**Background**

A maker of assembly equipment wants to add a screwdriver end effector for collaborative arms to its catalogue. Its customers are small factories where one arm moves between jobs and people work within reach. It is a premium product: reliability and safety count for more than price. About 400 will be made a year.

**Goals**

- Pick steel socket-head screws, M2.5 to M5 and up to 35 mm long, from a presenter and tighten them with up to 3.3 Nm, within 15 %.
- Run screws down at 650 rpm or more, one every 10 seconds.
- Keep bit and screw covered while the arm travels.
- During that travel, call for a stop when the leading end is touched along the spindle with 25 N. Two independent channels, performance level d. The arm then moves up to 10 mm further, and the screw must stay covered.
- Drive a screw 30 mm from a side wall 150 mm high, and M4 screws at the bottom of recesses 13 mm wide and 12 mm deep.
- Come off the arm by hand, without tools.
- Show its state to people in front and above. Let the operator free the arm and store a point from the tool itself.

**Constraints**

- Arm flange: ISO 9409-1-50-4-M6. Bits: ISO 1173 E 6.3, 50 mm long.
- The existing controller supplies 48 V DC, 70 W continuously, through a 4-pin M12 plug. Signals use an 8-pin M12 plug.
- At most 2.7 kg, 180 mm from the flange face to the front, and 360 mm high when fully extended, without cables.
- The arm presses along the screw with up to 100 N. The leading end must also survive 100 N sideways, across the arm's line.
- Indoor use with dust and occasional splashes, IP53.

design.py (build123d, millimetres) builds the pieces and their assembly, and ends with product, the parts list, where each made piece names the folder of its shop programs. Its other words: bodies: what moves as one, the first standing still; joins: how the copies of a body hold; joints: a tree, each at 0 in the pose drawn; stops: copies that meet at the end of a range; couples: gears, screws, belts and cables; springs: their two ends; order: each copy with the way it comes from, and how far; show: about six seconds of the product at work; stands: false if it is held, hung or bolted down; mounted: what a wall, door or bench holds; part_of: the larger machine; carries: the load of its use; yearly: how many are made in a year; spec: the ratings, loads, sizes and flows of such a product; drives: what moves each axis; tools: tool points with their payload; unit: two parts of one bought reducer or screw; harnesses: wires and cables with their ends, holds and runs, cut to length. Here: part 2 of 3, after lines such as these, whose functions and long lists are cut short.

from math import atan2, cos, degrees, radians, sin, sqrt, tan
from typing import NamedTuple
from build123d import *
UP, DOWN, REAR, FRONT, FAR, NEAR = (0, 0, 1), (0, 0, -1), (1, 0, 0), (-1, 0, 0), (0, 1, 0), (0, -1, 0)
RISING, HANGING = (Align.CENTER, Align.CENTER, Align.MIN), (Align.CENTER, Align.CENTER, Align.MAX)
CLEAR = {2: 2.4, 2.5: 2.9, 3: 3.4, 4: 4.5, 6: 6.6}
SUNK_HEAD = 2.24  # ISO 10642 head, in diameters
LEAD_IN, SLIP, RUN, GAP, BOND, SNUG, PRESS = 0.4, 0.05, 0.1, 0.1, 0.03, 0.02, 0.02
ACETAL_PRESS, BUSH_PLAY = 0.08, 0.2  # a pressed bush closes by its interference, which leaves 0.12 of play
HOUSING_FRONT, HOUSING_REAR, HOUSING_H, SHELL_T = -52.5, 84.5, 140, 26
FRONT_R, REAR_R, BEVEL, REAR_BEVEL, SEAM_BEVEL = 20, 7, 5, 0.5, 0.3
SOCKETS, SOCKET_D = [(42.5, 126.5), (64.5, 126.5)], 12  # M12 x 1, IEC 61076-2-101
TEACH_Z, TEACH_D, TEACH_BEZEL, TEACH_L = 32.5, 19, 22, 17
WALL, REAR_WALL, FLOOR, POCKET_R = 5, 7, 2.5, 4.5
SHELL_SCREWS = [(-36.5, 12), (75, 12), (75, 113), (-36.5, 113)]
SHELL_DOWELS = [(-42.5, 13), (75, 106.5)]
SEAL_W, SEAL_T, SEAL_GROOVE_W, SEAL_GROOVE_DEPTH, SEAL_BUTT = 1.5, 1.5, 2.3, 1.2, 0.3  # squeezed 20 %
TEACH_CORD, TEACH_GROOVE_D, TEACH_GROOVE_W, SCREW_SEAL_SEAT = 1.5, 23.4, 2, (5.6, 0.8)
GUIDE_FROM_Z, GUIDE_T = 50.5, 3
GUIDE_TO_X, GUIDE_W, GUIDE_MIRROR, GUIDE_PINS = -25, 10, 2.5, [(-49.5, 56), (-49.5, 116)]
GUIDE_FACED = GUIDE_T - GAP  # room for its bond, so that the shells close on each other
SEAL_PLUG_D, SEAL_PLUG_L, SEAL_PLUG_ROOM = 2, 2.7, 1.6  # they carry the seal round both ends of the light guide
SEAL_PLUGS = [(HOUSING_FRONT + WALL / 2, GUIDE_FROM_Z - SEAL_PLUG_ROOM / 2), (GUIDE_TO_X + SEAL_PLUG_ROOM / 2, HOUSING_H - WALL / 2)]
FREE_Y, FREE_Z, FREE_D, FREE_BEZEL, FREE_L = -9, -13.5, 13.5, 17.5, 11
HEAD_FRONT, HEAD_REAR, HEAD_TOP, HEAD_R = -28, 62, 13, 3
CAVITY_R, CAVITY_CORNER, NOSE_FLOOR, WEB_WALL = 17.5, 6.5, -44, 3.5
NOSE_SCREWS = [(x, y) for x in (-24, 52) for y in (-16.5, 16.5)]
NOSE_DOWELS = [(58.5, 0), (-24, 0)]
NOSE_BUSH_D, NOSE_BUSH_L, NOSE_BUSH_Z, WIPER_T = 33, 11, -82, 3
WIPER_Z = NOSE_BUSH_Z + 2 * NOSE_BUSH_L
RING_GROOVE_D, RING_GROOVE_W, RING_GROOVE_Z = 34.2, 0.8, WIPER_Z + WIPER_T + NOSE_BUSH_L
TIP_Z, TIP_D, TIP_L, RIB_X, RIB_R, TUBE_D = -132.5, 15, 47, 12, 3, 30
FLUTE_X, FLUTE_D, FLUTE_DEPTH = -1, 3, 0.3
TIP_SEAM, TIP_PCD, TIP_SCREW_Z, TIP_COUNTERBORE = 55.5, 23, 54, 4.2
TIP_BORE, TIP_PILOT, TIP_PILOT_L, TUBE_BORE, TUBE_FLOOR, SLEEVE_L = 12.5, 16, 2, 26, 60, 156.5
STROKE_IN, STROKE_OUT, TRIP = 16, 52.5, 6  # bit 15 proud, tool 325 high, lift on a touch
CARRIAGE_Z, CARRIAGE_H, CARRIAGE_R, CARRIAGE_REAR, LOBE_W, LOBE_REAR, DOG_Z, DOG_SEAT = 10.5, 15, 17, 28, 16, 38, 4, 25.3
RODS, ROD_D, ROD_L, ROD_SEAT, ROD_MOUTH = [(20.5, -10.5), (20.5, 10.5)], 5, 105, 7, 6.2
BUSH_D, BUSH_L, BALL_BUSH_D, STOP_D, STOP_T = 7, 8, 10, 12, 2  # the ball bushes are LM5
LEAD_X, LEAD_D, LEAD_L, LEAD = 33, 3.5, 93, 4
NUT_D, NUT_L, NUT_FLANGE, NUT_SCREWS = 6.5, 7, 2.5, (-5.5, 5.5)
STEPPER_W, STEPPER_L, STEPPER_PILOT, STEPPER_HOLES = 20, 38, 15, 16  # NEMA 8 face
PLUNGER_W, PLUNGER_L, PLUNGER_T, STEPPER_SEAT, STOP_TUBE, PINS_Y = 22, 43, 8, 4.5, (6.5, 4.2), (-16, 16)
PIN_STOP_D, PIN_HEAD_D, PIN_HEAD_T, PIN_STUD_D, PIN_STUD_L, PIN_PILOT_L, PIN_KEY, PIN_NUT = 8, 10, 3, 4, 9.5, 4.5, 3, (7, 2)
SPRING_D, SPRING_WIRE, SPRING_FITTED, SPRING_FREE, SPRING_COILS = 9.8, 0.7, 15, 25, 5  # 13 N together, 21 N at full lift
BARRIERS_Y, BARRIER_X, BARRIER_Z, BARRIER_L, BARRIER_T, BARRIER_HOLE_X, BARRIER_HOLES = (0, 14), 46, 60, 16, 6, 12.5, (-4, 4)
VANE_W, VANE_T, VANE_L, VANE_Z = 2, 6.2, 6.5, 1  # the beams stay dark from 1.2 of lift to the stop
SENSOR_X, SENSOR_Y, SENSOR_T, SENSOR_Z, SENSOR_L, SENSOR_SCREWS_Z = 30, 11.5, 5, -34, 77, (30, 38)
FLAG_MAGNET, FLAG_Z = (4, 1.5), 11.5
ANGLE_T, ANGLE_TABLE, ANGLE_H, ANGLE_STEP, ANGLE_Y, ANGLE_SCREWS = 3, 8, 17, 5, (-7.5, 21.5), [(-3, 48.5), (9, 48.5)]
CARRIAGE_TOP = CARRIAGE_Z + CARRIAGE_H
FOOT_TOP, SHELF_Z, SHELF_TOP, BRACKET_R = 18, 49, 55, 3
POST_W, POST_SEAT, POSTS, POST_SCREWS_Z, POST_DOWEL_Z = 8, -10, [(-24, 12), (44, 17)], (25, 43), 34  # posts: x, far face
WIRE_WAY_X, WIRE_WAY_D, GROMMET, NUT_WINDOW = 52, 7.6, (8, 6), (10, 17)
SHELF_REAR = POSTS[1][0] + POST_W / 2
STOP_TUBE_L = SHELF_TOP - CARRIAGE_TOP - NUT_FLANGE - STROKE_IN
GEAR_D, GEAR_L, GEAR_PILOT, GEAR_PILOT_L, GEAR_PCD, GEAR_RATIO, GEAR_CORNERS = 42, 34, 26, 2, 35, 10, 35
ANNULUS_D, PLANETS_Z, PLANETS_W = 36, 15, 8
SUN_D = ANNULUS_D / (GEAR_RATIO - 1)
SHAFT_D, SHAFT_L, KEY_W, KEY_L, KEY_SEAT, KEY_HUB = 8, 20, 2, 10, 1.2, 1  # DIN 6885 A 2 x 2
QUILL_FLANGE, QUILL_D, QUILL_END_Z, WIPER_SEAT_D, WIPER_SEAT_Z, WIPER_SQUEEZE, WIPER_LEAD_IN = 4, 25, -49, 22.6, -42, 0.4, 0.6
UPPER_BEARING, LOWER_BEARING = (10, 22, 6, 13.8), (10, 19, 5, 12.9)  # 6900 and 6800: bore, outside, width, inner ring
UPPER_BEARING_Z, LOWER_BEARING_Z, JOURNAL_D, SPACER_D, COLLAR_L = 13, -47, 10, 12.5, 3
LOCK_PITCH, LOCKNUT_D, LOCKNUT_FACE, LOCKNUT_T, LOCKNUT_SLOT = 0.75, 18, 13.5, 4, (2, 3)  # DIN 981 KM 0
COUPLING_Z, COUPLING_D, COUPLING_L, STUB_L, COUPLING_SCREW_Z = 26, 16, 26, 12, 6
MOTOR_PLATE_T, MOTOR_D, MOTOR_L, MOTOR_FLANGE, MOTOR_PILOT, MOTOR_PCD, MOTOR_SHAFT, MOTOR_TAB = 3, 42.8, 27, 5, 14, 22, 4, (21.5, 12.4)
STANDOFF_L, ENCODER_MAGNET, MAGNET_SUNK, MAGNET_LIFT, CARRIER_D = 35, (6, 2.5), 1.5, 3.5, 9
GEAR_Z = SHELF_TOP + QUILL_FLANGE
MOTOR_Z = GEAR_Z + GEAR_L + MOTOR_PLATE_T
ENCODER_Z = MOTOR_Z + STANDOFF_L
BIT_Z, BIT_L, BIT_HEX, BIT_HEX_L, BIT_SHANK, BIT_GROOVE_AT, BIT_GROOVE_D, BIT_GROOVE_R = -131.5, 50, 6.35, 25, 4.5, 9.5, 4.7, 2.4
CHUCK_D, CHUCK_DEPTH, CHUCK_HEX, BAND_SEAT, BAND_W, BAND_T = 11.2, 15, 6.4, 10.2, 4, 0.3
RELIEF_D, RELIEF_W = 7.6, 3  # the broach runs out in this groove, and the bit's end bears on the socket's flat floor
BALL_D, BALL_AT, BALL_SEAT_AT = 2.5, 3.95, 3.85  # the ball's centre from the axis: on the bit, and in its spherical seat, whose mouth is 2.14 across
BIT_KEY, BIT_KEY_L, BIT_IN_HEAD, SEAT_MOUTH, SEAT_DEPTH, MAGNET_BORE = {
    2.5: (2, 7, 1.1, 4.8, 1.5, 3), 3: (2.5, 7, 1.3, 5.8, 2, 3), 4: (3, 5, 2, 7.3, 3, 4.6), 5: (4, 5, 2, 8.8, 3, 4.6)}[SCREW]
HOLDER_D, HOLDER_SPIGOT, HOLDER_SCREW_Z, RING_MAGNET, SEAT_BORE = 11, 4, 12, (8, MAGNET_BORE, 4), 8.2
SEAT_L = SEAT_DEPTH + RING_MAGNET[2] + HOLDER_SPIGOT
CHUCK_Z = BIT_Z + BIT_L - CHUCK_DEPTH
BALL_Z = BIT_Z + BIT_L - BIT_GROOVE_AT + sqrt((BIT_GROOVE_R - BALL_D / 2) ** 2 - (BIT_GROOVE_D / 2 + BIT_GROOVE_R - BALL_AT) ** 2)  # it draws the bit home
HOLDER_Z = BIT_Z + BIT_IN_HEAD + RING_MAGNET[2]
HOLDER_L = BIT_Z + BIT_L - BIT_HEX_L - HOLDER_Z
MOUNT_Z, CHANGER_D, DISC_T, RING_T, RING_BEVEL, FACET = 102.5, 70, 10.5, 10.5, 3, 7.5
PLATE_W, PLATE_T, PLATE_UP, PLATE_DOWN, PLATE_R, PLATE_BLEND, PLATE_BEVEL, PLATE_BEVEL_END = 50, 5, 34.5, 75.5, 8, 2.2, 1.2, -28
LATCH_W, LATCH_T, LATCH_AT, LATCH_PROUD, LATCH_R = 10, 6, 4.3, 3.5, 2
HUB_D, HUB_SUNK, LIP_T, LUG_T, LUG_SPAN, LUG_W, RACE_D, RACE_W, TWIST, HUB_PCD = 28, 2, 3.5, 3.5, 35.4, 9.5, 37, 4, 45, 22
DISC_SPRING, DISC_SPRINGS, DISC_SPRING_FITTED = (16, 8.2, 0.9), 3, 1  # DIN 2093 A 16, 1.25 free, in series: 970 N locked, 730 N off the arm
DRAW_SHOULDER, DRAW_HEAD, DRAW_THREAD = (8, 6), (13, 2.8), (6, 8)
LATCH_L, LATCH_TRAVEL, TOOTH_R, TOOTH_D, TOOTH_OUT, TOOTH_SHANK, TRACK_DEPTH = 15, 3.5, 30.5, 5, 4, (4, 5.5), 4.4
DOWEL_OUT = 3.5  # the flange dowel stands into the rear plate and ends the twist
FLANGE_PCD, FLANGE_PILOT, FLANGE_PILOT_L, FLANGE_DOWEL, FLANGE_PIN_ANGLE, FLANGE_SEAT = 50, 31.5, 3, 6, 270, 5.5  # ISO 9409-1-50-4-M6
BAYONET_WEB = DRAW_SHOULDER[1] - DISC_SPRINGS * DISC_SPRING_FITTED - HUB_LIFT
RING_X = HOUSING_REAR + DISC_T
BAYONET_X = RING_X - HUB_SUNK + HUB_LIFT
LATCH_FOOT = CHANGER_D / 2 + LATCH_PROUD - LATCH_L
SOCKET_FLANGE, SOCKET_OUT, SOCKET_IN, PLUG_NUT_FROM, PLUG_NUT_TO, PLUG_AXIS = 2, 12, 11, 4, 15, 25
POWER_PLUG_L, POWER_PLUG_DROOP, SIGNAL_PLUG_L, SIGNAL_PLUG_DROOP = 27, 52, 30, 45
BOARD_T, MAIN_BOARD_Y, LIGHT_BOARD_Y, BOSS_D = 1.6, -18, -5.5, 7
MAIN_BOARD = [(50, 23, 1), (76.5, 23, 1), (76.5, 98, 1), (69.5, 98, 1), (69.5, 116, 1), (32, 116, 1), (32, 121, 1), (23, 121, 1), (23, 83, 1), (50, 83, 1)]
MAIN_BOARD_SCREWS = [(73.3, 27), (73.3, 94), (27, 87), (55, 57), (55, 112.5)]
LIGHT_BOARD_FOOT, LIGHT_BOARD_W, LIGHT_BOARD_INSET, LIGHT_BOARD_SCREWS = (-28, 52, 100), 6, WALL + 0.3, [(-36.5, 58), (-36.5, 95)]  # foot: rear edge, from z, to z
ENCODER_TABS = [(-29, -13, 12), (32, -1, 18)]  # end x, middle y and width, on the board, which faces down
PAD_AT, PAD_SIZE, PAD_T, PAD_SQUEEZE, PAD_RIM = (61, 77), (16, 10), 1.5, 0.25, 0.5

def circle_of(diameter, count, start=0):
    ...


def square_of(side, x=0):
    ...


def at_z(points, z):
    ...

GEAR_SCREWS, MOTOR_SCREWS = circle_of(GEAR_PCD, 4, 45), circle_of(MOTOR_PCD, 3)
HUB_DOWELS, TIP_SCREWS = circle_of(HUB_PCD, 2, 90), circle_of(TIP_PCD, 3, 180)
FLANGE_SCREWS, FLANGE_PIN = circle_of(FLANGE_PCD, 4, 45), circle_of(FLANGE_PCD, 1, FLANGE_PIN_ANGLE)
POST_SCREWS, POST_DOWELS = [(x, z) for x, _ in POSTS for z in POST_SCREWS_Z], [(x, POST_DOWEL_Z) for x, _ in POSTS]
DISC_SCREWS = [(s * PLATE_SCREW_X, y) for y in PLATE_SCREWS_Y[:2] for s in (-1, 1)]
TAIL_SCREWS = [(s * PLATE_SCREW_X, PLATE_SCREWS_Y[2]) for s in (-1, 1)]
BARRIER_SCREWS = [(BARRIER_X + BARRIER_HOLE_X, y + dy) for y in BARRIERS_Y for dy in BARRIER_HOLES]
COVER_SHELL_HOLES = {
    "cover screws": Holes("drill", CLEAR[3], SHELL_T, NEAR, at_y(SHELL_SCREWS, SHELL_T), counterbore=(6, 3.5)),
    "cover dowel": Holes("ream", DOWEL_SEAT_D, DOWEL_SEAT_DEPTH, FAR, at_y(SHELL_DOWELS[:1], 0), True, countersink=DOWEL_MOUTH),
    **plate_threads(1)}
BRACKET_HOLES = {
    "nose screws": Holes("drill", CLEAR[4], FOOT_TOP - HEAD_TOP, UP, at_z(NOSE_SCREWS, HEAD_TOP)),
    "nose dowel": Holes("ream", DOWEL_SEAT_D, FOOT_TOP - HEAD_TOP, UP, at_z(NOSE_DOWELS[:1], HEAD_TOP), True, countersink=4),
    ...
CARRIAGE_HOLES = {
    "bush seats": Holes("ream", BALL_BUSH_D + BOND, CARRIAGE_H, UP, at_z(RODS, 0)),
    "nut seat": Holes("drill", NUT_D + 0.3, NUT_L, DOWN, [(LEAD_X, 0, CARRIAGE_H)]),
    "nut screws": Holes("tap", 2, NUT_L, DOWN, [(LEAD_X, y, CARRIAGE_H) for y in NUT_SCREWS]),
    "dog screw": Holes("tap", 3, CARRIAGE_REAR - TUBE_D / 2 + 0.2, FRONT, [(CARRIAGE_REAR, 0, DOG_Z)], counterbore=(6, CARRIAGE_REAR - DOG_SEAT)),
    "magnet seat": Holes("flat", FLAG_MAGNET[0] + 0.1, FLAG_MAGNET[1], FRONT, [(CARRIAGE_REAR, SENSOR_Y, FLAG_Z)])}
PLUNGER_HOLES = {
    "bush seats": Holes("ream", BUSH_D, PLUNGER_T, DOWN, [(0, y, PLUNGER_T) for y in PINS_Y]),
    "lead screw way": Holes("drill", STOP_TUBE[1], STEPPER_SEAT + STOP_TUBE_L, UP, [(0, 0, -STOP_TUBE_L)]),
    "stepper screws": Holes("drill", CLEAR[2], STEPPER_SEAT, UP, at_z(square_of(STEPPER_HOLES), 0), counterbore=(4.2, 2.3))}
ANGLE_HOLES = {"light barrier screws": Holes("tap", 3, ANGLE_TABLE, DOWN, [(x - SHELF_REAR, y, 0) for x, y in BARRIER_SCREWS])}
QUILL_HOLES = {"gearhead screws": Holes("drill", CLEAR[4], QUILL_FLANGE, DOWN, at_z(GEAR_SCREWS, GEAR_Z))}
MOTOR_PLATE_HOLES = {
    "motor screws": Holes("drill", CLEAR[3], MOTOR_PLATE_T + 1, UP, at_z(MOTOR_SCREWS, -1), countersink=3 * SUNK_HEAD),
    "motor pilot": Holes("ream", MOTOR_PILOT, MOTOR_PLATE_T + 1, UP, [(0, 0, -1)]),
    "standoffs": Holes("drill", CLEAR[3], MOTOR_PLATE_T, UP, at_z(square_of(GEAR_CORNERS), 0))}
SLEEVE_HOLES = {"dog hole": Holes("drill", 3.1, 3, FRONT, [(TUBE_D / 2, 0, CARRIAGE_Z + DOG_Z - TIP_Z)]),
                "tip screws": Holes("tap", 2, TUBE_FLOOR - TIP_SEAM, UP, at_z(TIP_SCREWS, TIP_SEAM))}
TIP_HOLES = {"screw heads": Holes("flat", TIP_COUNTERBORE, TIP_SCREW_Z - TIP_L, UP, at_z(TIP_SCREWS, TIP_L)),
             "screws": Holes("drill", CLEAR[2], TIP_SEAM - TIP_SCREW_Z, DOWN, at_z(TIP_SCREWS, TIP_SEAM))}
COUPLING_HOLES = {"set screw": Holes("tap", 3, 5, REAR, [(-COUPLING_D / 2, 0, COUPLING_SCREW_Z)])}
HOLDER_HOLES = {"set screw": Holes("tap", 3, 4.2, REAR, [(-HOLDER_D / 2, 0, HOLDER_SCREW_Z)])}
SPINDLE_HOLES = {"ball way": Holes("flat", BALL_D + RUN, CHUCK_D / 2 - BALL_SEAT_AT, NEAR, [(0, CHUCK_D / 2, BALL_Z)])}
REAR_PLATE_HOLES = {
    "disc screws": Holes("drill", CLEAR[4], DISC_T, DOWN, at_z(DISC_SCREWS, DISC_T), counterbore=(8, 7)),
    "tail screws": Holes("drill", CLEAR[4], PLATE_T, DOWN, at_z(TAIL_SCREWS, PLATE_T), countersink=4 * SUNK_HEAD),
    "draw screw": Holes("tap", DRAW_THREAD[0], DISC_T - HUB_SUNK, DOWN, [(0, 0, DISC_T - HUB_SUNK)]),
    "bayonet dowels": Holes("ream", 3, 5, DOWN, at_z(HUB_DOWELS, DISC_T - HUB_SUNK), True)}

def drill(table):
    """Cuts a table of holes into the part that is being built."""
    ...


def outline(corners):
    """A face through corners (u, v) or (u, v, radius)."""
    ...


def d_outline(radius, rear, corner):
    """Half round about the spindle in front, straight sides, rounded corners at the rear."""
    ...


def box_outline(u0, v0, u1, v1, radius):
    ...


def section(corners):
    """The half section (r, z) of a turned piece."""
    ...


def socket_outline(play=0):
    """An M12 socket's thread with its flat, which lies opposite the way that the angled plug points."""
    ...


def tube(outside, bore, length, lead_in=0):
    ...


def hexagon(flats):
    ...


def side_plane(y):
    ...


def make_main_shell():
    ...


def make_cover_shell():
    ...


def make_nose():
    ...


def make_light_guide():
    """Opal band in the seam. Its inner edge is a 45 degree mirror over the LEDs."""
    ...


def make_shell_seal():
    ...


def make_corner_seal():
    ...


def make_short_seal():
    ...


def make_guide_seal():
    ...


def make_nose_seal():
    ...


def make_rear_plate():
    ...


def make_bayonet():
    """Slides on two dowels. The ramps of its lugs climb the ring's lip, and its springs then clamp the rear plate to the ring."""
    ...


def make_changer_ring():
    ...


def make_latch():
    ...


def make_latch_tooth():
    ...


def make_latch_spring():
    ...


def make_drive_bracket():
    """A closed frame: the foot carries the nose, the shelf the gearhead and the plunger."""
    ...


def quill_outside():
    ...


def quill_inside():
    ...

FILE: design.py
def make_quill():
    with BuildPart() as quill:
        revolve(section(quill_outside() + quill_inside()), Axis.Z)
        with Locations((0, 0, WIPER_SEAT_Z)):
            add(tube(TUBE_BORE, WIPER_SEAT_D, WIPER_T), mode=Mode.SUBTRACT)
        drill(QUILL_HOLES)
    return quill.part


def make_spindle():
    chuck, band, collar, journal, stub = CHUCK_D / 2, BAND_SEAT / 2, SPACER_D / 2, JOURNAL_D / 2, (SHAFT_D - 0.02) / 2
    top, groove = COUPLING_Z + STUB_L, BAND_W / 2 + GAP
    with BuildPart() as spindle:
        revolve(section([(0, CHUCK_Z), (chuck - LEAD_IN, CHUCK_Z), (chuck, CHUCK_Z + LEAD_IN), (chuck, BALL_Z - groove), (band, BALL_Z - groove),
                         (band, BALL_Z + groove), (chuck, BALL_Z + groove), (chuck, LOWER_BEARING_Z - COLLAR_L), (collar, LOWER_BEARING_Z - COLLAR_L),
                         (collar, LOWER_BEARING_Z), (journal, LOWER_BEARING_Z), (journal, COUPLING_Z - 0.5), (journal - 0.5, COUPLING_Z),
                         (stub, COUPLING_Z), (stub, top - LEAD_IN), (stub - LEAD_IN, top), (0, top)]), Axis.Z)
        with Locations((0, 0, CHUCK_Z)):  # bit socket, ISO 1173 F 6.3
            Cone(CHUCK_HEX / 2 + 0.6, CHUCK_HEX / 2 - 0.4, 1, align=RISING, mode=Mode.SUBTRACT)
        extrude(Plane.XY.offset(CHUCK_Z) * hexagon(CHUCK_HEX), CHUCK_DEPTH, mode=Mode.SUBTRACT)
        with Locations((0, 0, CHUCK_Z + CHUCK_DEPTH)):
            Cylinder(RELIEF_D / 2, RELIEF_W, align=HANGING, mode=Mode.SUBTRACT)
        with BuildSketch(Plane.YZ.offset(SHAFT_D / 2 - KEY_SEAT)):
            with Locations((0, COUPLING_Z + STUB_L / 2)):
                SlotOverall(KEY_L, KEY_W, rotation=90)
        extrude(amount=KEY_W, mode=Mode.SUBTRACT)
        drill(SPINDLE_HOLES)
        with Locations((0, BALL_SEAT_AT, BALL_Z)):
            Sphere(BALL_D / 2, rotation=(90, 0, 0), mode=Mode.SUBTRACT)
    return spindle.part


def make_bearing_spacer():
    return tube(SPACER_D, JOURNAL_D + 0.2, UPPER_BEARING_Z - LOWER_BEARING_Z - LOWER_BEARING[2])


def make_thrust_tube():
    """Hands the arm's thrust from the upper bearing to the gearhead's pilot. At assembly it is faced to leave 0.05 of end float at most."""
    return tube(UPPER_BEARING[1] - RUN, 19.5, GEAR_Z - GEAR_PILOT_L - UPPER_BEARING_Z - UPPER_BEARING[2])


def make_coupling():
    with BuildPart() as coupling:
        add(tube(COUPLING_D, SHAFT_D, COUPLING_L, LEAD_IN))
        Box(SHAFT_D / 2 + KEY_HUB, KEY_W + 0.02, COUPLING_L, align=(Align.MIN, Align.CENTER, Align.MIN), mode=Mode.SUBTRACT)
        drill(COUPLING_HOLES)
    return coupling.part


def make_motor_plate():
    with BuildPart() as plate:
        with BuildSketch():
            RectangleRounded(GEAR_D, GEAR_D, 3)
        extrude(amount=MOTOR_PLATE_T)
        Cylinder((GEAR_D - 10 - SLIP) / 2, 1, align=HANGING)  # pilot in the gearhead
        chamfer(plate.edges().sort_by(Axis.Z)[0], 0.3)
        drill(MOTOR_PLATE_HOLES)
    return plate.part


def carrier_outside():
    spigot, r = ENCODER_MAGNET[0] / 2, CARRIER_D / 2
    return [(spigot - 0.3, -MAGNET_SUNK + GAP), (spigot, 0.3 - MAGNET_SUNK + GAP), (spigot, 0), (r, 0), (r, MAGNET_LIFT + MAGNET_SUNK)]


def make_magnet_carrier():
    """Keeps the encoder's magnet clear of the steel rotor."""
    cup, (_, foot), (_, top) = (ENCODER_MAGNET[0] + SLIP) / 2, carrier_outside()[0], carrier_outside()[-1]
    with BuildPart() as carrier:
        revolve(section([(0, foot), *carrier_outside(), (cup, top), (cup, MAGNET_LIFT), (0, MAGNET_LIFT)]), Axis.Z)
    return carrier.part


def holder_outside():
    spigot, r = (SEAT_BORE - BOND) / 2, HOLDER_D / 2
    return [(spigot - 0.3, 0), (spigot, 0.3), (spigot, HOLDER_SPIGOT), (r, HOLDER_SPIGOT), (r, HOLDER_L)]


def make_bit_holder():
    bore = (BIT_SHANK + RUN) / 2
    with BuildPart() as holder:
        revolve(section([(bore, 0), *holder_outside(), (bore, HOLDER_L)]), Axis.Z)
        drill(HOLDER_HOLES)
    return holder.part


def seat_inside():
    bore, mouth, step = SEAT_BORE / 2, SEAT_MOUTH / 2, SEAT_DEPTH - GAP
    return [(bore + 0.3, SEAT_L), (bore, SEAT_L - 0.3), (bore, step), (mouth, step), (mouth, 0.6), (mouth + 0.6, 0)]


def make_screw_seat():
    """Centres the screw's head, and shuts the magnet in."""
    r = HOLDER_D / 2
    with BuildPart() as seat:
        revolve(section([*seat_inside(), (r - LEAD_IN, 0), (r, LEAD_IN), (r, SEAT_L)]), Axis.Z)
    return seat.part


# ---------------------------------------------------------------- safety sleeve

def make_sleeve():
    r, bore, pilot = (TUBE_D - SLIP) / 2, TUBE_BORE / 2, TIP_PILOT / 2
    with BuildPart() as sleeve:
        revolve(section([(pilot + 0.3, TIP_SEAM), (r - 0.2, TIP_SEAM), (r, TIP_SEAM + LEAD_IN), (r, SLEEVE_L - LEAD_IN), (r - LEAD_IN, SLEEVE_L),
                         (bore, SLEEVE_L), (bore, TUBE_FLOOR), (pilot, TUBE_FLOOR), (pilot, TIP_SEAM + 0.3)]), Axis.Z)
        drill(SLEEVE_HOLES)
    return sleeve.part


def make_sleeve_tip():
    """Touches the work. With the sleeve run out, three screws free it for changing and open the tube for cleaning."""
    tip, r, pilot, top = TIP_D / 2, TUBE_D / 2 - GAP, (TIP_PILOT - SLIP) / 2, TIP_SEAM + TIP_PILOT_L
    with BuildPart() as sleeve:
        extrude(d_outline(tip, RIB_X, RIB_R), TIP_SEAM)
        revolve(section([(0, TIP_L - 1), (tip - 1, TIP_L - 1), (r, TIP_L + r - tip), (r, TIP_SEAM), (pilot, TIP_SEAM), (pilot, top - 0.3), (pilot - 0.3, top), (0, top)]), Axis.Z)
        Cylinder(TIP_BORE / 2, top, align=RISING, mode=Mode.SUBTRACT)
        for s in (-1, 1):  # a flute down each side
            with Locations((FLUTE_X, s * (tip + FLUTE_D / 2 - FLUTE_DEPTH), TIP_L - FLUTE_D)):
                Cylinder(FLUTE_D / 2, TIP_L, align=HANGING, mode=Mode.SUBTRACT)
                Sphere(FLUTE_D / 2, mode=Mode.SUBTRACT)
        drill(TIP_HOLES)
    return sleeve.part


def make_carriage():
    with BuildPart() as carriage:
        extrude(d_outline(CARRIAGE_R, CARRIAGE_REAR, 2), CARRIAGE_H)
        with BuildSketch(Plane.XY.offset(CARRIAGE_H - NUT_L)):
            add(d_outline(CARRIAGE_R, CARRIAGE_REAR, 2))
            add(box_outline(0, -LOBE_W / 2, LOBE_REAR, LOBE_W / 2, 3))
        extrude(amount=NUT_L)
        seat, bore, lip = TUBE_D / 2, TUBE_BORE / 2, TIP_Z + SLEEVE_L - CARRIAGE_Z
        revolve(section([(0, 0), (seat + LEAD_IN, 0), (seat, LEAD_IN), (seat, lip), (bore, lip), (bore, CARRIAGE_H - WIPER_LEAD_IN),
                         (bore + WIPER_LEAD_IN, CARRIAGE_H), (0, CARRIAGE_H)]), Axis.Z, mode=Mode.SUBTRACT)
        drill(CARRIAGE_HOLES)
    return carriage.part


def make_plunger():
    """Carries the stepper and the sleeve's inner stop, so that a touch lifts it at any stroke. Its two vanes then break the light barriers."""
    with BuildPart() as plunger:
        with BuildSketch():
            RectangleRounded(PLUNGER_W, PLUNGER_L, 4)
        extrude(amount=PLUNGER_T)
        with Locations((0, 0, STEPPER_SEAT)):
            Box(PLUNGER_W, STEPPER_W + 1, PLUNGER_T, align=RISING, mode=Mode.SUBTRACT)
            Cylinder(STEPPER_PILOT / 2, 2, align=HANGING, mode=Mode.SUBTRACT)
        with Locations(*[(PLUNGER_W / 2, y, VANE_Z) for y in BARRIERS_Y]):
            Box(VANE_L, VANE_W, VANE_T, align=(Align.MIN, Align.CENTER, Align.MIN))
        Cylinder(STOP_TUBE[0] / 2, STOP_TUBE_L, align=HANGING)
        drill(PLUNGER_HOLES)
    return plunger.part


def make_sensor_bracket():
    """An angle under the light barriers, stepped to clear the vanes. Its slots set their switching point."""
    table = BARRIER_X + BARRIER_L - SHELF_REAR
    with BuildPart() as angle:
        profile = outline([(ANGLE_T, 0), (ANGLE_T, -ANGLE_STEP), (0, -ANGLE_STEP), (0, -ANGLE_H), (ANGLE_T, -ANGLE_H), (ANGLE_T, -ANGLE_TABLE),
                           (table, -ANGLE_TABLE), (table, 0)])
        extrude(side_plane(ANGLE_Y[0]) * profile, ANGLE_Y[1] - ANGLE_Y[0], dir=FAR)
        with BuildSketch(Plane.YZ):
            with Locations(*[(y, z - BARRIER_Z) for y, z in ANGLE_SCREWS]):
                SlotCenterToCenter(1, CLEAR[3], rotation=90)
        extrude(amount=ANGLE_T, mode=Mode.SUBTRACT)
        drill(ANGLE_HOLES)
    return angle.part


def guide_pin_outside():
    """Its stud is a plain pilot where it passes the shelf, and threaded below."""
    stop, seat, pin, stud = PLUNGER_T + TRIP, PLUNGER_T + SPRING_FITTED, ROD_D / 2, PIN_STUD_D / 2
    return [(stud - 0.5, -PIN_STUD_L), (stud, 0.5 - PIN_STUD_L), (stud, 0), (pin, 0), (pin, stop), (PIN_STOP_D / 2, stop),
            (PIN_STOP_D / 2, seat), (PIN_HEAD_D / 2, seat), (PIN_HEAD_D / 2, seat + PIN_HEAD_T)]


def make_guide_pin():
    top = guide_pin_outside()[-1][1]
    with BuildPart() as pin:
        revolve(section([(0, -PIN_STUD_L), *guide_pin_outside(), (0, top)]), Axis.Z)
        extrude(Plane.XY.offset(top) * hexagon(PIN_KEY), -PIN_HEAD_T, mode=Mode.SUBTRACT)
        with Locations((0, 0, top)):
            Cylinder(PIN_KEY / 2 - SLIP, PIN_HEAD_T + 1.5, align=HANGING, mode=Mode.SUBTRACT)
    return pin.part


def make_trip_spring():
    return tube(SPRING_D, SPRING_D - 2 * SPRING_WIRE, SPRING_FITTED)


def make_slide_bush():
    return tube(BUSH_D + ACETAL_PRESS, ROD_D + BUSH_PLAY, BUSH_L, 0.3)


def make_nose_bush():
    return tube(NOSE_BUSH_D + ACETAL_PRESS, TUBE_D + BUSH_PLAY, NOSE_BUSH_L, LEAD_IN)


def make_wiper():
    """Soft felt, 0.15 g/cm3, squeezed by a tenth: both wipers together drag about 2 N."""
    return tube(NOSE_BUSH_D, TUBE_D - WIPER_SQUEEZE, WIPER_T)


def make_inner_wiper():
    """Closes the way from the sleeve's open tip into the housing."""
    return tube(TUBE_BORE + WIPER_SQUEEZE, WIPER_SEAT_D, WIPER_T)


def make_end_stop():
    return tube(STOP_D, ROD_D - 0.3, STOP_T)


# ---------------------------------------------------------------- boards
# The main and light boards lie with their x along the tool's z and their y along its x.

def main_board_outline():
    return outline([(z, x, r) for x, z, r in MAIN_BOARD])


def light_board_outline():
    inset, (rear, low, high) = LIGHT_BOARD_INSET, LIGHT_BOARD_FOOT
    front, top, w, end = HOUSING_FRONT + inset, HOUSING_H - inset, LIGHT_BOARD_W, GUIDE_TO_X - 1
    corners = [(front, low, 1), (rear, low, 1), (rear, high, 1), (front + w, high, 2), (front + w, top - w, FRONT_R - inset - w),
               (end, top - w, 1), (end, top, 1), (front, top, FRONT_R - inset)]
    return outline([(z, x, r) for x, z, r in corners])


def encoder_board_outline():
    with BuildSketch(mode=Mode.PRIVATE) as face:
        Rectangle(GEAR_D, GEAR_D)
        for end, y, width in ENCODER_TABS:
            with Locations((end / 2, y)):
                Rectangle(abs(end), width)
        fillet(face.vertices(), 0.8)
    return face.sketch


def bare_board(face, holes, screw):
    with BuildPart() as board:
        extrude(face, BOARD_T)
        with Locations(*holes):
            Hole(screw / 2 + 0.1)
    return board.part


def make_main_board():
    return bare_board(main_board_outline(), [(z, x) for x, z in MAIN_BOARD_SCREWS], 2.5)


def make_light_board():
    return bare_board(light_board_outline(), [(z, x) for x, z in LIGHT_BOARD_SCREWS], 2.5)


def make_encoder_board():
    return bare_board(encoder_board_outline(), square_of(GEAR_CORNERS), 3)


def make_thermal_pad():
    with BuildPart() as pad:
        with BuildSketch():
            RectangleRounded(*PAD_SIZE, 3)
        extrude(amount=PAD_T)
    return pad.part


# ---------------------------------------------------------------- bought units

def make_gearhead():
    with BuildPart() as case:
        Cylinder(GEAR_D / 2 - GAP, GEAR_L, align=RISING)
        Cylinder((GEAR_PILOT - 0.02) / 2, GEAR_PILOT_L, align=HANGING)
        with BuildSketch(Plane.XY.offset(GEAR_L)):
            RectangleRounded(GEAR_D, GEAR_D, 3)
        extrude(amount=-6)
        revolve(section([(0, -GEAR_PILOT_L), (6.03, -GEAR_PILOT_L), (6.03, PLANETS_Z - 5), (ANNULUS_D / 2, PLANETS_Z - 5), (ANNULUS_D / 2, GEAR_L - 6),
                         (16, GEAR_L - 6), (16, GEAR_L), (0, GEAR_L)]), Axis.Z, mode=Mode.SUBTRACT)
        with Locations(*GEAR_SCREWS):
            Cylinder(2, 9, align=RISING, mode=Mode.SUBTRACT)
        with Locations(*at_z(square_of(GEAR_CORNERS), GEAR_L)):
            Cylinder(1.5, 6, align=HANGING, mode=Mode.SUBTRACT)
    return case.part


def make_gearhead_output():
    with BuildPart() as carrier:
        r, under, planet = (SHAFT_D - 0.02) / 2, PLANETS_Z - 5 + SLIP, (ANNULUS_D - SUN_D) / 2
        revolve(section([(0, -SHAFT_L), (r - LEAD_IN, -SHAFT_L), (r, LEAD_IN - SHAFT_L), (r, -3), (6, -3), (6, under), (15.5, under), (15.5, PLANETS_Z), (0, PLANETS_Z)]), Axis.Z)
        with BuildSketch(Plane.YZ):
            with Locations((0, STUB_L / 2 - SHAFT_L)):
                SlotOverall(KEY_L, KEY_W, rotation=90)
        extrude(amount=SHAFT_D / 2 - KEY_SEAT + KEY_W)
        with Locations(*at_z(circle_of(SUN_D + planet, 3), PLANETS_Z)):  # planets, at their pitch circles
            Cylinder(planet / 2 - SLIP, PLANETS_W, align=RISING)
    return carrier.part


def motor_shaft_outline(play=0):
    with BuildSketch(mode=Mode.PRIVATE) as face:
        Circle((MOTOR_SHAFT + play) / 2)
        with Locations((MOTOR_SHAFT - 0.5, 0)):
            Rectangle(MOTOR_SHAFT, MOTOR_SHAFT, mode=Mode.SUBTRACT)
    return face.sketch


def make_sun_pinion():
    """The hub for the motor's shaft stands on z = 0, and the teeth hang below."""
    with BuildPart() as sun:
        Cylinder(4.5, 9, align=RISING)
        extrude(motor_shaft_outline(BOND), 9, mode=Mode.SUBTRACT)
        Cylinder(4.5, 1, align=RISING)
        Cylinder(SUN_D / 2, PLANETS_W, align=HANGING)
    return sun.part


def make_motor_stator():
    with BuildPart() as stator:
        Cylinder(MOTOR_D / 2, MOTOR_FLANGE, align=RISING)
        Cylinder((MOTOR_PILOT - 0.02) / 2, 2, align=HANGING)
        Cylinder(9, MOTOR_L - 5, align=RISING)
        with Locations((0, 0, MOTOR_FLANGE + 2)):
            with PolarLocations(13, 12):  # wound teeth
                Box(10, 4, MOTOR_L - MOTOR_FLANGE - 8, align=RISING)
        with Locations((MOTOR_TAB[0] / 2, MOTOR_TAB[1], 0.5)):
            Box(MOTOR_TAB[0], 4.8, MOTOR_FLANGE - 1, align=RISING)
        Hole(MOTOR_SHAFT / 2 + 0.03)
        with Locations(*MOTOR_SCREWS):
            Cylinder(1.5, MOTOR_FLANGE, align=RISING, mode=Mode.SUBTRACT)
    return stator.part


def make_motor_rotor():
    r, seat = MOTOR_D / 2, ENCODER_MAGNET[0] / 2 + SLIP
    with BuildPart() as rotor:
        revolve(section([(0, MOTOR_L - 4.95), (4, MOTOR_L - 4.95), (4, MOTOR_L - 2.5), (18.5, MOTOR_L - 2.5), (18.5, MOTOR_FLANGE + 1.5), (r, MOTOR_FLANGE + 1.5),
                         (r, MOTOR_L, 1.5), (seat, MOTOR_L), (seat, MOTOR_L - MAGNET_SUNK), (0, MOTOR_L - MAGNET_SUNK)]), Axis.Z)
        Cylinder(MOTOR_SHAFT / 2, MOTOR_L - 4, align=RISING)
        extrude(motor_shaft_outline(), -12)
    return rotor.part

def make_stepper():
    with BuildPart() as stepper:
        Box(STEPPER_W, STEPPER_W, STEPPER_L, align=RISING)
        chamfer(stepper.edges().filter_by(Axis.Z), 1)
        Cylinder((STEPPER_PILOT - SLIP) / 2, 1.5, align=HANGING)
        Hole(LEAD_D / 2 + 0.03)
        with Locations((0, 0, STEPPER_L / 2)):
            Cylinder(5.1, STEPPER_L - 9.9, mode=Mode.SUBTRACT)
        with Locations(*square_of(STEPPER_HOLES)):
            Cylinder(1, 3.5, align=RISING, mode=Mode.SUBTRACT)
    return stepper.part


def make_lead_screw():
    with BuildPart() as screw:
        with Locations((0, 0, -LEAD_L)):
            add(tube(LEAD_D, 0, LEAD_L + STEPPER_L - 1, LEAD_IN))
        with Locations((0, 0, STEPPER_L / 2)):  # the stepper's rotor
            Cylinder(5, STEPPER_L - 10)
    return screw.part


def make_lead_nut():
    with BuildPart() as nut:
        with BuildSketch():
            SlotOverall(LOBE_W - 0.5, NUT_D + 1.5, rotation=90)
        extrude(amount=NUT_FLANGE)
        Cylinder(NUT_D / 2, NUT_L, align=HANGING)
        Hole(LEAD_D / 2 + 0.03)
        with Locations(*[(0, y) for y in NUT_SCREWS]):
            Hole(CLEAR[2] / 2)
    return nut.part


def make_light_barrier():
    with BuildPart() as barrier:
        Box(BARRIER_L, 13.4, BARRIER_T, align=(Align.MIN, Align.CENTER, Align.MIN))
        Box(12, 6, BARRIER_T, align=RISING, mode=Mode.SUBTRACT)
        with Locations(*[(BARRIER_HOLE_X, y) for y in BARRIER_HOLES]):
            Hole(1.6)
    return barrier.part


def make_position_sensor():
    width = SHELF_REAR - POST_W - SENSOR_X
    with BuildPart() as sensor:
        Box(width, SENSOR_T, SENSOR_L, align=(Align.MAX, Align.CENTER, Align.MIN))
        with BuildSketch(Plane.YZ):
            with Locations(*[(0, z - SENSOR_Z) for z in SENSOR_SCREWS_Z]):
                Circle(1.25)
        extrude(amount=-5.5, mode=Mode.SUBTRACT)
    return sensor.part


def make_bit():
    with BuildPart() as bit:
        extrude(hexagon(BIT_KEY), BIT_KEY_L)
        Cylinder(BIT_SHANK / 2, BIT_L, mode=Mode.INTERSECT)  # trims the corners of M5's hexagon, so that the holder passes
        with Locations((0, 0, BIT_KEY_L - 1)):
            Cylinder(BIT_SHANK / 2, BIT_L - BIT_HEX_L, align=RISING)
        extrude(Plane.XY.offset(BIT_L) * hexagon(BIT_HEX), -BIT_HEX_L)
        chamfer(bit.edges().group_by(Axis.Z)[-1], LEAD_IN)
        with Locations((0, 0, BIT_L - BIT_GROOVE_AT)):
            Torus(BIT_GROOVE_D / 2 + BIT_GROOVE_R, BIT_GROOVE_R, mode=Mode.SUBTRACT)
    return bit.part


def make_detent_band():
    with BuildPart() as band:
        add(tube(BAND_SEAT + 2 * BAND_T, BAND_SEAT, BAND_W))
        with Locations((0, -BAND_SEAT / 2)):
            Box(1, 2, BAND_W, align=RISING, mode=Mode.SUBTRACT)
    return band.part


def make_bush_ring():
    with BuildPart() as ring:
        add(tube(RING_GROOVE_D, 31, 0.65))
        with Locations((RING_GROOVE_D / 2, 0)):
            Box(6, 7, RING_GROOVE_W, align=RISING, mode=Mode.SUBTRACT)
    return ring.part


def button_body(thread, length, cap):
    """The threaded barrel of a panel button, with its two solder lugs. The panel's face is z = 0."""
    with BuildPart() as body:
        Cylinder(thread / 2, length, align=HANGING)
        Cylinder(cap / 2 + SLIP, 4, align=HANGING, mode=Mode.SUBTRACT)
        with Locations((-2, 0, -length), (2, 0, -length)):
            Box(0.5, 2, 3.5, align=HANGING)
    return body.part


def make_free_drive_button():
    r = FREE_D / 2
    with BuildPart() as button:
        add(button_body(FREE_D, FREE_L, 11))
        revolve(section([(5.5 + SLIP, 0), (r, 0), (r, 0.8), (r + 1.25, 0.8), (r + 1.25, 0), (FREE_BEZEL / 2, 0),
                         (FREE_BEZEL / 2, 5, 3), (5.5 + SLIP, 5)]), Axis.Z)
    return button.part


def make_free_drive_cap():
    with BuildPart() as cap:
        with BuildSketch(Plane.XZ):
            with BuildLine():
                Polyline((0, 7), (0, -2.5), (5.5, -2.5), (5.5, 5))
                TangentArc((0, 7), (5.5, 5), tangent=(1, 0))
            make_face()
        revolve(axis=Axis.Z)
    return cap.part


def make_teach_button():
    r = TEACH_BEZEL / 2
    with BuildPart() as button:
        add(button_body(TEACH_D, TEACH_L, 14))
        revolve(section([(7 + SLIP, 0), (r, 0), (r, 0.7), (r - 1.5, 1.5), (7.4, 1.5), (7 + SLIP, 1.2)]), Axis.Z)
    return button.part


def make_teach_cap():
    with BuildPart() as cap:
        with Locations((0, 0, -2.5)):
            add(tube(14, 0, 4, 0.3))
    return cap.part


def panel_nut(thread, flats, thick):
    with BuildPart() as nut:
        extrude(hexagon(flats), thick)
        Hole(thread / 2)
    return nut.part


def make_socket(pins):
    """M12 receptacle for rear mounting, IEC 61076-2-101: flange and O-ring inside, nut outside. The housing's face is z = 0."""
    r, groove, back = SOCKET_D / 2, -FLOOR - 0.8, -FLOOR - SOCKET_FLANGE
    with BuildPart() as socket:
        revolve(section([(0, -SOCKET_IN), (r, -SOCKET_IN), (r, back), (7.8, back), (7.8, -FLOOR), (r + 1.25, -FLOOR), (r + 1.25, groove), (r, groove),
                         (r, -FLOOR), (0, -FLOOR)]), Axis.Z)
        extrude(Plane.XY.offset(-FLOOR) * socket_outline(), FLOOR + SOCKET_OUT)
        with Locations((0, 0, 3)):
            Cylinder(4.2, SOCKET_OUT, align=RISING, mode=Mode.SUBTRACT)
        with Locations(*at_z(circle_of(5, pins), 3)):
            Cylinder(0.4, 6, align=RISING)
    return socket.part


def make_plug_nut():
    with BuildPart() as nut:
        add(tube(15, SOCKET_D, PLUG_NUT_TO - PLUG_NUT_FROM, LEAD_IN))
        with Locations((0, 0, 2)):
            with PolarLocations(7.6, 36):  # knurl
                Box(0.6, 0.6, 7, align=RISING, rotation=(0, 0, 45), mode=Mode.SUBTRACT)
    return nut.part


def plug_insert(pins):
    with BuildPart() as insert:
        revolve(section([(0, 3), (4.1, 3), (4.1, SOCKET_OUT), (SOCKET_D / 2, SOCKET_OUT), (SOCKET_D / 2, PLUG_NUT_TO), (0, PLUG_NUT_TO)]), Axis.Z)
        with Locations(*at_z(circle_of(5, pins), 3)):
            Cylinder(0.42, 7, align=RISING, mode=Mode.SUBTRACT)
    return insert.part


def make_power_plug():
    """Moulded angled M12 plug; the cable leaves along x."""
    arm, end = Axis((0, 0, PLUG_AXIS), REAR), POWER_PLUG_L
    with BuildPart() as plug:
        add(plug_insert(4))
        revolve(section([(0, PLUG_NUT_TO), (6.7, PLUG_NUT_TO), (6.7, PLUG_AXIS + 6, 1.5), (0, PLUG_AXIS + 6)]), Axis.Z)
        steps = [(0, 0), (0, 5), (14, 5), (14, 5.3), (15, 5.3), (15, 5), (15.6, 5), (15.6, 5.5), (23.5, 5.5), (24.2, 6), (end - 0.5, 6), (end, 5.5), (end, 0)]
        revolve(section([(x, PLUG_AXIS - r) for x, r in steps]), arm)
        extrude(section([(-6, PLUG_AXIS), (13.5, PLUG_AXIS), (13.5, PLUG_AXIS + 5.6), (6, PLUG_AXIS + 6.3), (-6, PLUG_AXIS + 6.3, 1.5)]), 2, both=True)
    return plug.part


def make_signal_plug():
    arm, end, ribs = Axis((0, 0, PLUG_AXIS), REAR), SIGNAL_PLUG_L, 7
    with BuildPart() as plug:
        add(plug_insert(8))
        revolve(section([(0, PLUG_NUT_TO), (7.4, PLUG_NUT_TO), (7.4, PLUG_AXIS + 7.5, 2), (0, PLUG_AXIS + 7.5)]), Axis.Z)
        steps = [(0, 0), (0, 7), (12, 7), (end - 1.6 * ribs, 6.5)]
        for k in range(ribs):  # strain relief
            x, r = end - 1.6 * (ribs - k), 6.4 - 0.25 * k
            steps += [(x, r - 0.7), (x + 0.6, r - 0.7), (x + 0.6, r), (x + 1.6, r - 0.15)]
        revolve(section([(x, PLUG_AXIS - r) for x, r in steps + [(end, 0)]]), arm)
        extrude(section([(-6.5, PLUG_AXIS), (14.5, PLUG_AXIS), (14.5, PLUG_AXIS + 7.2), (6, PLUG_AXIS + 7.8), (-6.5, PLUG_AXIS + 7.8, 2)]), 2, both=True)
    return plug.part


# ---------------------------------------------------------------- standard parts

def shank(d, length, top=0):
    return [(0, -length), (0.38 * d, -length), (d / 2, 0.12 * d - length), (d / 2, top)]


def make_cap_screw(d, length):
    head, key = {2: (3.8, 1.5), 2.5: (4.5, 2), 3: (5.5, 2.5), 4: (7, 3)}[d]
    with BuildPart() as screw:
        revolve(section(shank(d, length) + [(head / 2, 0), (head / 2, 0.9 * d), (head / 2 - 0.1 * d, d), (0, d)]), Axis.Z)
        extrude(Plane.XY.offset(d) * hexagon(key), -0.55 * d, mode=Mode.SUBTRACT)
    return screw.part


def make_button_screw(d, length):
    head, high, key = {3: (5.7, 1.65, 2), 4: (7.6, 2.2, 2.5), 6: (10.5, 3.3, 4)}[d]
    with BuildPart() as screw:
        with BuildSketch(Plane.XZ):
            with BuildLine():
                Polyline((0.42 * d, high), (0, high), *shank(d, length), (head / 2, 0), (head / 2, 0.08 * d))
                RadiusArc((0.42 * d, high), (head / 2, 0.08 * d), d)
            make_face()
        revolve(axis=Axis.Z)
        extrude(Plane.XY.offset(high) * hexagon(key), -0.35 * d, mode=Mode.SUBTRACT)
    return screw.part


def make_sunk_screw(d, length):
    head = SUNK_HEAD * d
    with BuildPart() as screw:
        revolve(section(shank(d, length, (d - head) / 2) + [(head / 2, 0), (0, 0)]), Axis.Z)
        extrude(hexagon(d / 2 + 0.5), -0.4 * d, mode=Mode.SUBTRACT)
    return screw.part


def make_set_screw(d, length):
    with BuildPart() as screw:
        revolve(section(shank(d, length) + [(0, 0)]), Axis.Z)
        extrude(hexagon(d / 2), -d / 2, mode=Mode.SUBTRACT)
    return screw.part


def make_draw_screw():
    (d, length), (head, high) = DRAW_SHOULDER, DRAW_HEAD
    with BuildPart() as screw:
        revolve(section(shank(*DRAW_THREAD) + [(d / 2, 0), (d / 2, length), (head / 2, length), (head / 2, length + high), (0, length + high)]), Axis.Z)
        extrude(Plane.XY.offset(length + high) * hexagon(4), -high, mode=Mode.SUBTRACT)
    return screw.part


def make_disc_spring():
    (outside, bore, thick), half = DISC_SPRING, DISC_SPRING_FITTED / 2
    with BuildPart() as spring:
        revolve(section([(outside / 2, -half), (outside / 2, thick - half), (bore / 2, half), (bore / 2, half - thick)]), Axis.Z)
    return spring.part


def make_standoff():
    with BuildPart() as standoff:
        extrude(hexagon(5), STANDOFF_L)
        revolve(section(shank(3, 8) + [(0, 0)]), Axis.Z)
        with Locations((0, 0, STANDOFF_L)):
            Cylinder(1.5, 7, align=HANGING, mode=Mode.SUBTRACT)
    return standoff.part


def make_dowel(d, length):
    return tube(d, 0, length, d / 10)


def make_key():
    with BuildPart() as key:
        with BuildSketch():
            SlotOverall(KEY_L, KEY_W, rotation=90)
        extrude(amount=KEY_W)
    return key.part


def make_inner_ring(bore, outside, width, race):
    with BuildPart() as ring:
        add(tube(race, bore, width))
        with Locations((0, 0, width / 2)):  # the row of balls
            Torus(race / 2, width / 5)
    return ring.part


def make_outer_ring(bore, outside, width, race):
    with BuildPart() as ring:
        add(tube(outside, race + RUN, width))
        chamfer(ring.edges().filter_by(GeomType.CIRCLE).group_by(SortBy.RADIUS)[-1], 0.3)
        with Locations((0, 0, width / 2)):
            Torus(race / 2, width / 5 + 0.02, mode=Mode.SUBTRACT)
    return ring.part


def make_locknut():
    """Its face bears on the inner ring alone; the cone behind it clears the bearing's seal."""
    bore, face, r = JOURNAL_D / 2, LOCKNUT_FACE / 2, LOCKNUT_D / 2
    with BuildPart() as nut:
        revolve(section([(bore, 0), (face, 0), (r, (r - face) * tan(radians(30))), (r, LOCKNUT_T), (bore, LOCKNUT_T)]), Axis.Z)
        with PolarLocations(r, 4):
            Box(*LOCKNUT_SLOT, LOCKNUT_T, align=(Align.MAX, Align.CENTER, Align.MIN), mode=Mode.SUBTRACT)
    return nut.part


def make_o_ring(bore, cord):
    with BuildPart() as ring:
        Torus((bore + cord) / 2, cord / 2)
    return ring.part


def make_ball(d):
    with BuildPart() as ball:
        Sphere(d / 2)
    return ball.part


# ---------------------------------------------------------------- assembly

def point(x, y, z):
    return [x, y, z - TIP_Z]


def place(x=0, y=0, z=0, axis=UP, across=None):
    """Puts a piece's origin there, its z along axis and its x along across."""
    return Plane(point(x, y, z), x_dir=across or (FAR if axis[0] else REAR), z_dir=axis).location


def on_mount(u, v, x, axis=REAR):
    return place(x, u, MOUNT_Z + v, axis)


def droop(angle):
    return (cos(radians(angle)), 0, -sin(radians(angle)))


STEPPER_Z, SPRING_Z = SHELF_TOP + STEPPER_SEAT, SHELF_TOP + PLUNGER_T
LUG_THICK = 0.8  # ring terminal under the earth screw

if __name__ == "__main__":
    dowel, slide_bush, nose_bush, end_stop = make_dowel(3, 8), make_slide_bush(), make_nose_bush(), make_end_stop()
    m2x5, m2x8, m25x6, m25x10, m3x8, m3x12 = (make_cap_screw(*size) for size in ((2, 5), (2, 8), (2.5, 6), (2.5, 10), (3, 8), (3, 12)))
    m3x30, m4x30, m4x35 = (make_cap_screw(*size) for size in ((3, 30), (4, 30), (4, 35)))
    set_screw, guide_pin, standoff, plug_nut = make_set_screw(3, 3), make_guide_pin(), make_standoff(), make_plug_nut()
    assembly = Compound(children=[
        place() * make_main_shell(),  # Main shell-1
        place() * make_cover_shell(),  # Cover shell-1
        place() * make_nose(),  # Nose-1
        place(z=WALL / 2) * make_nose_seal(),  # Nose seal-1
        place(y=SEAL_T - SEAL_GROOVE_DEPTH, axis=NEAR) * make_shell_seal(),  # Shell seal-1
        place(y=SEAL_T - SEAL_GROOVE_DEPTH, axis=NEAR) * make_corner_seal(),  # Corner seal-1
        place(y=SEAL_T - SEAL_GROOVE_DEPTH, axis=NEAR) * make_short_seal(),  # Short seal-1
        place(y=GUIDE_FACED - GUIDE_T / 2, axis=NEAR) * make_light_guide(),  # Light guide-1
        place(y=GUIDE_T / 2 + SEAL_GROOVE_DEPTH, axis=NEAR) * make_guide_seal(),  # Guide seal-1
        *[place(x, 0, z, FAR) * tube(SEAL_PLUG_D, 0, SEAL_PLUG_L) for x, z in SEAL_PLUGS],  # Seal plug
        *[place(x, 0, z, NEAR) * make_dowel(2, 6) for x, z in GUIDE_PINS],  # Light guide pin
        *[place(x, 3, z, NEAR) * dowel for x, z in SHELL_DOWELS],  # Shell dowel
        *[place(x, -SCREW_SEAL_SEAT[1] / 2, z, FAR) * make_o_ring(3.5, 1) for x, z in SHELL_SCREWS],  # Screw seal
        *[place(x, SHELL_T - COVER_SHELL_HOLES["cover screws"].counterbore[1], z, FAR) * m3x30 for x, z in SHELL_SCREWS],  # Shell screw

        on_mount(0, 0, HOUSING_REAR) * make_rear_plate(),  # Rear plate-1
        *[on_mount(u, v, RING_X - REAR_PLATE_HOLES["disc screws"].counterbore[1]) * make_button_screw(4, 10) for u, v in DISC_SCREWS],  # Disc screw
        *[on_mount(u, v, HOUSING_REAR + PLATE_T) * make_sunk_screw(4, 12) for u, v in TAIL_SCREWS],  # Tail screw
        on_mount(0, 0, BAYONET_X) * make_bayonet(),  # Bayonet-1
        *[on_mount(u, v, RING_X - HUB_SUNK - 5) * dowel for u, v in HUB_DOWELS],  # Bayonet dowel
        *[on_mount(0, 0, BAYONET_X + BAYONET_WEB + (k + 0.5) * DISC_SPRING_FITTED, (REAR, FRONT)[k % 2]) * make_disc_spring() for k in range(DISC_SPRINGS)],  # Disc spring
        on_mount(0, 0, RING_X - HUB_SUNK) * make_draw_screw(),  # Draw screw-1
        on_mount(0, 0, RING_X) * make_changer_ring(),  # Changer ring-1
        *[on_mount(u, v, RING_X + FLANGE_SEAT, FRONT) * make_button_screw(6, 12) for u, v in FLANGE_SCREWS],  # Flange screw
        on_mount(*FLANGE_PIN[0], RING_X - DOWEL_OUT) * make_dowel(FLANGE_DOWEL, 18),  # Flange dowel-1
        place(RING_X + LATCH_AT, 0, MOUNT_Z + LATCH_FOOT) * make_latch(),  # Release latch-1
        on_mount(0, TOOTH_R, RING_X + LATCH_AT - LATCH_T / 2) * make_latch_tooth(),  # Latch tooth-1
        place(RING_X + LATCH_AT, 0, MOUNT_Z + LATCH_FOOT - LATCH_TRAVEL) * make_latch_spring(),  # Latch spring-1

        place() * make_drive_bracket(),  # Drive bracket-1
        place(WIRE_WAY_X, 0, HEAD_TOP) * tube(*GROMMET, FOOT_TOP - HEAD_TOP),  # Lead grommet-1
        *[place(x, y, HEAD_TOP - 5) * dowel for x, y in NOSE_DOWELS],  # Nose dowel
        *[place(x, y, FOOT_TOP) * make_button_screw(4, 12) for x, y in NOSE_SCREWS],  # Nose screw
        *[place(x, POST_SEAT + 3, z, NEAR) * dowel for x, z in POST_DOWELS],  # Bracket dowel
        *[place(*POSTS[0], z, FAR) * m4x30 for z in POST_SCREWS_Z],  # Front post screw
        *[place(*POSTS[1], z, FAR) * m4x35 for z in POST_SCREWS_Z],  # Rear post screw
        place() * make_quill(),  # Quill-1
        place() * make_spindle(),  # Spindle-1
        place(z=LOWER_BEARING_Z) * make_inner_ring(*LOWER_BEARING),  # Lower bearing inner ring-1
        place(z=LOWER_BEARING_Z) * make_outer_ring(*LOWER_BEARING),  # Lower bearing outer ring-1
        place(z=UPPER_BEARING_Z) * make_inner_ring(*UPPER_BEARING),  # Upper bearing inner ring-1
        place(z=UPPER_BEARING_Z) * make_outer_ring(*UPPER_BEARING),  # Upper bearing outer ring-1
        place(z=LOWER_BEARING_Z + LOWER_BEARING[2]) * make_bearing_spacer(),  # Bearing spacer-1
        place(z=UPPER_BEARING_Z + UPPER_BEARING[2]) * make_locknut(),  # Locknut-1
        place(z=UPPER_BEARING_Z + UPPER_BEARING[2]) * make_thrust_tube(),  # Thrust tube-1
        place(SHAFT_D / 2 - KEY_SEAT, 0, COUPLING_Z + STUB_L / 2, REAR) * make_key(),  # Spindle key-1
        place(z=COUPLING_Z) * make_coupling(),  # Coupling-1
        place(0.01 - SHAFT_D / 2 - 3, 0, COUPLING_Z + COUPLING_SCREW_Z, FRONT) * set_screw,  # Set screw-1
        place(z=GEAR_Z) * make_gearhead(),  # Gearhead-1
        place(z=GEAR_Z) * make_gearhead_output(),  # Gearhead output-1
        place(z=GEAR_Z + PLANETS_Z + PLANETS_W + 0.5) * make_sun_pinion(),  # Sun pinion-1
        *[place(x, y, SHELF_Z, DOWN) * make_sunk_screw(4, 16) for x, y in GEAR_SCREWS],  # Gearhead screw
        place(z=GEAR_Z + GEAR_L) * make_motor_plate(),  # Motor plate-1
        *[place(x, y, GEAR_Z + GEAR_L - 1, DOWN) * make_sunk_screw(3, 8) for x, y in MOTOR_SCREWS],  # Motor screw
        place(z=MOTOR_Z) * make_motor_stator(),  # Motor stator-1
        place(z=MOTOR_Z) * make_motor_rotor(),  # Motor rotor-1
        place(z=MOTOR_Z + MOTOR_L) * make_magnet_carrier(),  # Magnet carrier-1
        place(z=MOTOR_Z + MOTOR_L + MAGNET_LIFT) * tube(ENCODER_MAGNET[0], 0, ENCODER_MAGNET[1]),  # Encoder magnet-1
        *[place(x, y, MOTOR_Z) * standoff for x, y in square_of(GEAR_CORNERS)],  # Standoff
        place(z=ENCODER_Z + BOARD_T, axis=DOWN) * make_encoder_board(),  # Encoder board-1
        *[place(x, y, ENCODER_Z + BOARD_T) * make_button_screw(3, 6) for x, y in square_of(GEAR_CORNERS)],  # Encoder screw
        place(z=BIT_Z) * make_bit(),  # Bit-1
        place(0, BALL_AT, BALL_Z) * make_ball(BALL_D),  # Detent ball-1
        place(z=BALL_Z - BAND_W / 2) * make_detent_band(),  # Detent band-1
        place(z=HOLDER_Z) * make_bit_holder(),  # Bit holder-1
        place(-BIT_SHANK / 2 - 3, 0, HOLDER_Z + HOLDER_SCREW_Z, FRONT) * set_screw,  # Set screw-2
        place(z=HOLDER_Z - RING_MAGNET[2]) * tube(*RING_MAGNET),  # Ring magnet-1
        place(z=HOLDER_Z + HOLDER_SPIGOT - SEAT_L) * make_screw_seat(),  # Screw seat-1

        place(z=TIP_Z) * make_sleeve(),  # Sleeve-1
        place(z=TIP_Z) * make_sleeve_tip(),  # Sleeve tip-1
        *[place(x, y, TIP_Z + TIP_SCREW_Z, DOWN) * m2x5 for x, y in TIP_SCREWS],  # Tip screw
        *[place(z=z) * nose_bush for z in (NOSE_BUSH_Z, NOSE_BUSH_Z + NOSE_BUSH_L, WIPER_Z + WIPER_T)],  # Nose bush
        place(z=WIPER_Z) * make_wiper(),  # Wiper-1
        place(z=RING_GROOVE_Z) * make_bush_ring(),  # Bush ring-1
        place(z=WIPER_SEAT_Z) * make_inner_wiper(),  # Inner wiper-1
        place(z=CARRIAGE_Z) * make_carriage(),  # Carriage-1
        place(DOG_SEAT, 0, CARRIAGE_Z + DOG_Z, REAR) * m3x12,  # Dog screw-1
        place(CARRIAGE_REAR, SENSOR_Y, CARRIAGE_Z + FLAG_Z, FRONT) * tube(FLAG_MAGNET[0], 0, FLAG_MAGNET[1]),  # Carriage magnet-1
        *[place(x, y, CARRIAGE_Z) * tube(BALL_BUSH_D, ROD_D + 0.04, CARRIAGE_H, 0.3) for x, y in RODS],  # Ball bush
        *[place(x, y, NOSE_FLOOR - ROD_SEAT) * tube(ROD_D, 0, ROD_L, LEAD_IN) for x, y in RODS],  # Guide rod
        *[place(x, y, NOSE_FLOOR) * end_stop for x, y in RODS],  # End stop
        place(LEAD_X, 0, CARRIAGE_TOP) * make_lead_nut(),  # Lead nut-1
        *[place(LEAD_X, y, CARRIAGE_TOP + NUT_FLANGE) * m2x8 for y in NUT_SCREWS],  # Lead nut screw
        place(LEAD_X, 0, SHELF_TOP) * make_plunger(),  # Plunger-1
        *[place(LEAD_X, y, SHELF_TOP) * slide_bush for y in PINS_Y],  # Slide bush
        *[place(LEAD_X, y, SHELF_TOP) * guide_pin for y in PINS_Y],  # Guide pin
        *[place(LEAD_X, y, SHELF_Z, DOWN) * panel_nut(PIN_STUD_D, *PIN_NUT) for y in PINS_Y],  # Guide pin nut
        *[place(LEAD_X, y, SPRING_Z) * make_trip_spring() for y in PINS_Y],  # Trip spring
        place(LEAD_X, 0, STEPPER_Z) * make_stepper(),  # Stepper-1
        place(LEAD_X, 0, STEPPER_Z) * make_lead_screw(),  # Lead screw-1
        *[place(x, y, SHELF_TOP + PLUNGER_HOLES["stepper screws"].counterbore[1], DOWN) * m2x5 for x, y in square_of(STEPPER_HOLES, LEAD_X)],  # Stepper screw
        place(SHELF_REAR, 0, BARRIER_Z) * make_sensor_bracket(),  # Sensor bracket-1
        *[place(SHELF_REAR + ANGLE_T, y, z, REAR) * m3x8 for y, z in ANGLE_SCREWS],  # Sensor bracket screw
        *[place(BARRIER_X, y, BARRIER_Z) * make_light_barrier() for y in BARRIERS_Y],  # Light barrier
        *[place(x, y, BARRIER_Z + BARRIER_T) * m3x12 for x, y in BARRIER_SCREWS],  # Barrier screw
        place(SHELF_REAR - POST_W, SENSOR_Y, SENSOR_Z) * make_position_sensor(),  # Position sensor-1
        *[place(SHELF_REAR - BRACKET_HOLES["sensor screws"].counterbore[1], SENSOR_Y, z, REAR) * m25x10 for z in SENSOR_SCREWS_Z],  # Position sensor screw

        place(y=MAIN_BOARD_Y, axis=FAR, across=UP) * make_main_board(),  # Main board-1
        place(PAD_AT[0], MAIN_BOARD_Y + PAD_SQUEEZE, PAD_AT[1], NEAR) * make_thermal_pad(),  # Thermal pad-1
        place(y=LIGHT_BOARD_Y, axis=FAR, across=UP) * make_light_board(),  # Light board-1
        *[place(x, MAIN_BOARD_Y + BOARD_T, z, FAR) * m25x6 for x, z in MAIN_BOARD_SCREWS],  # Board screw
        *[place(x, LIGHT_BOARD_Y + BOARD_T, z, FAR) * m25x6 for x, z in LIGHT_BOARD_SCREWS],  # Board screw
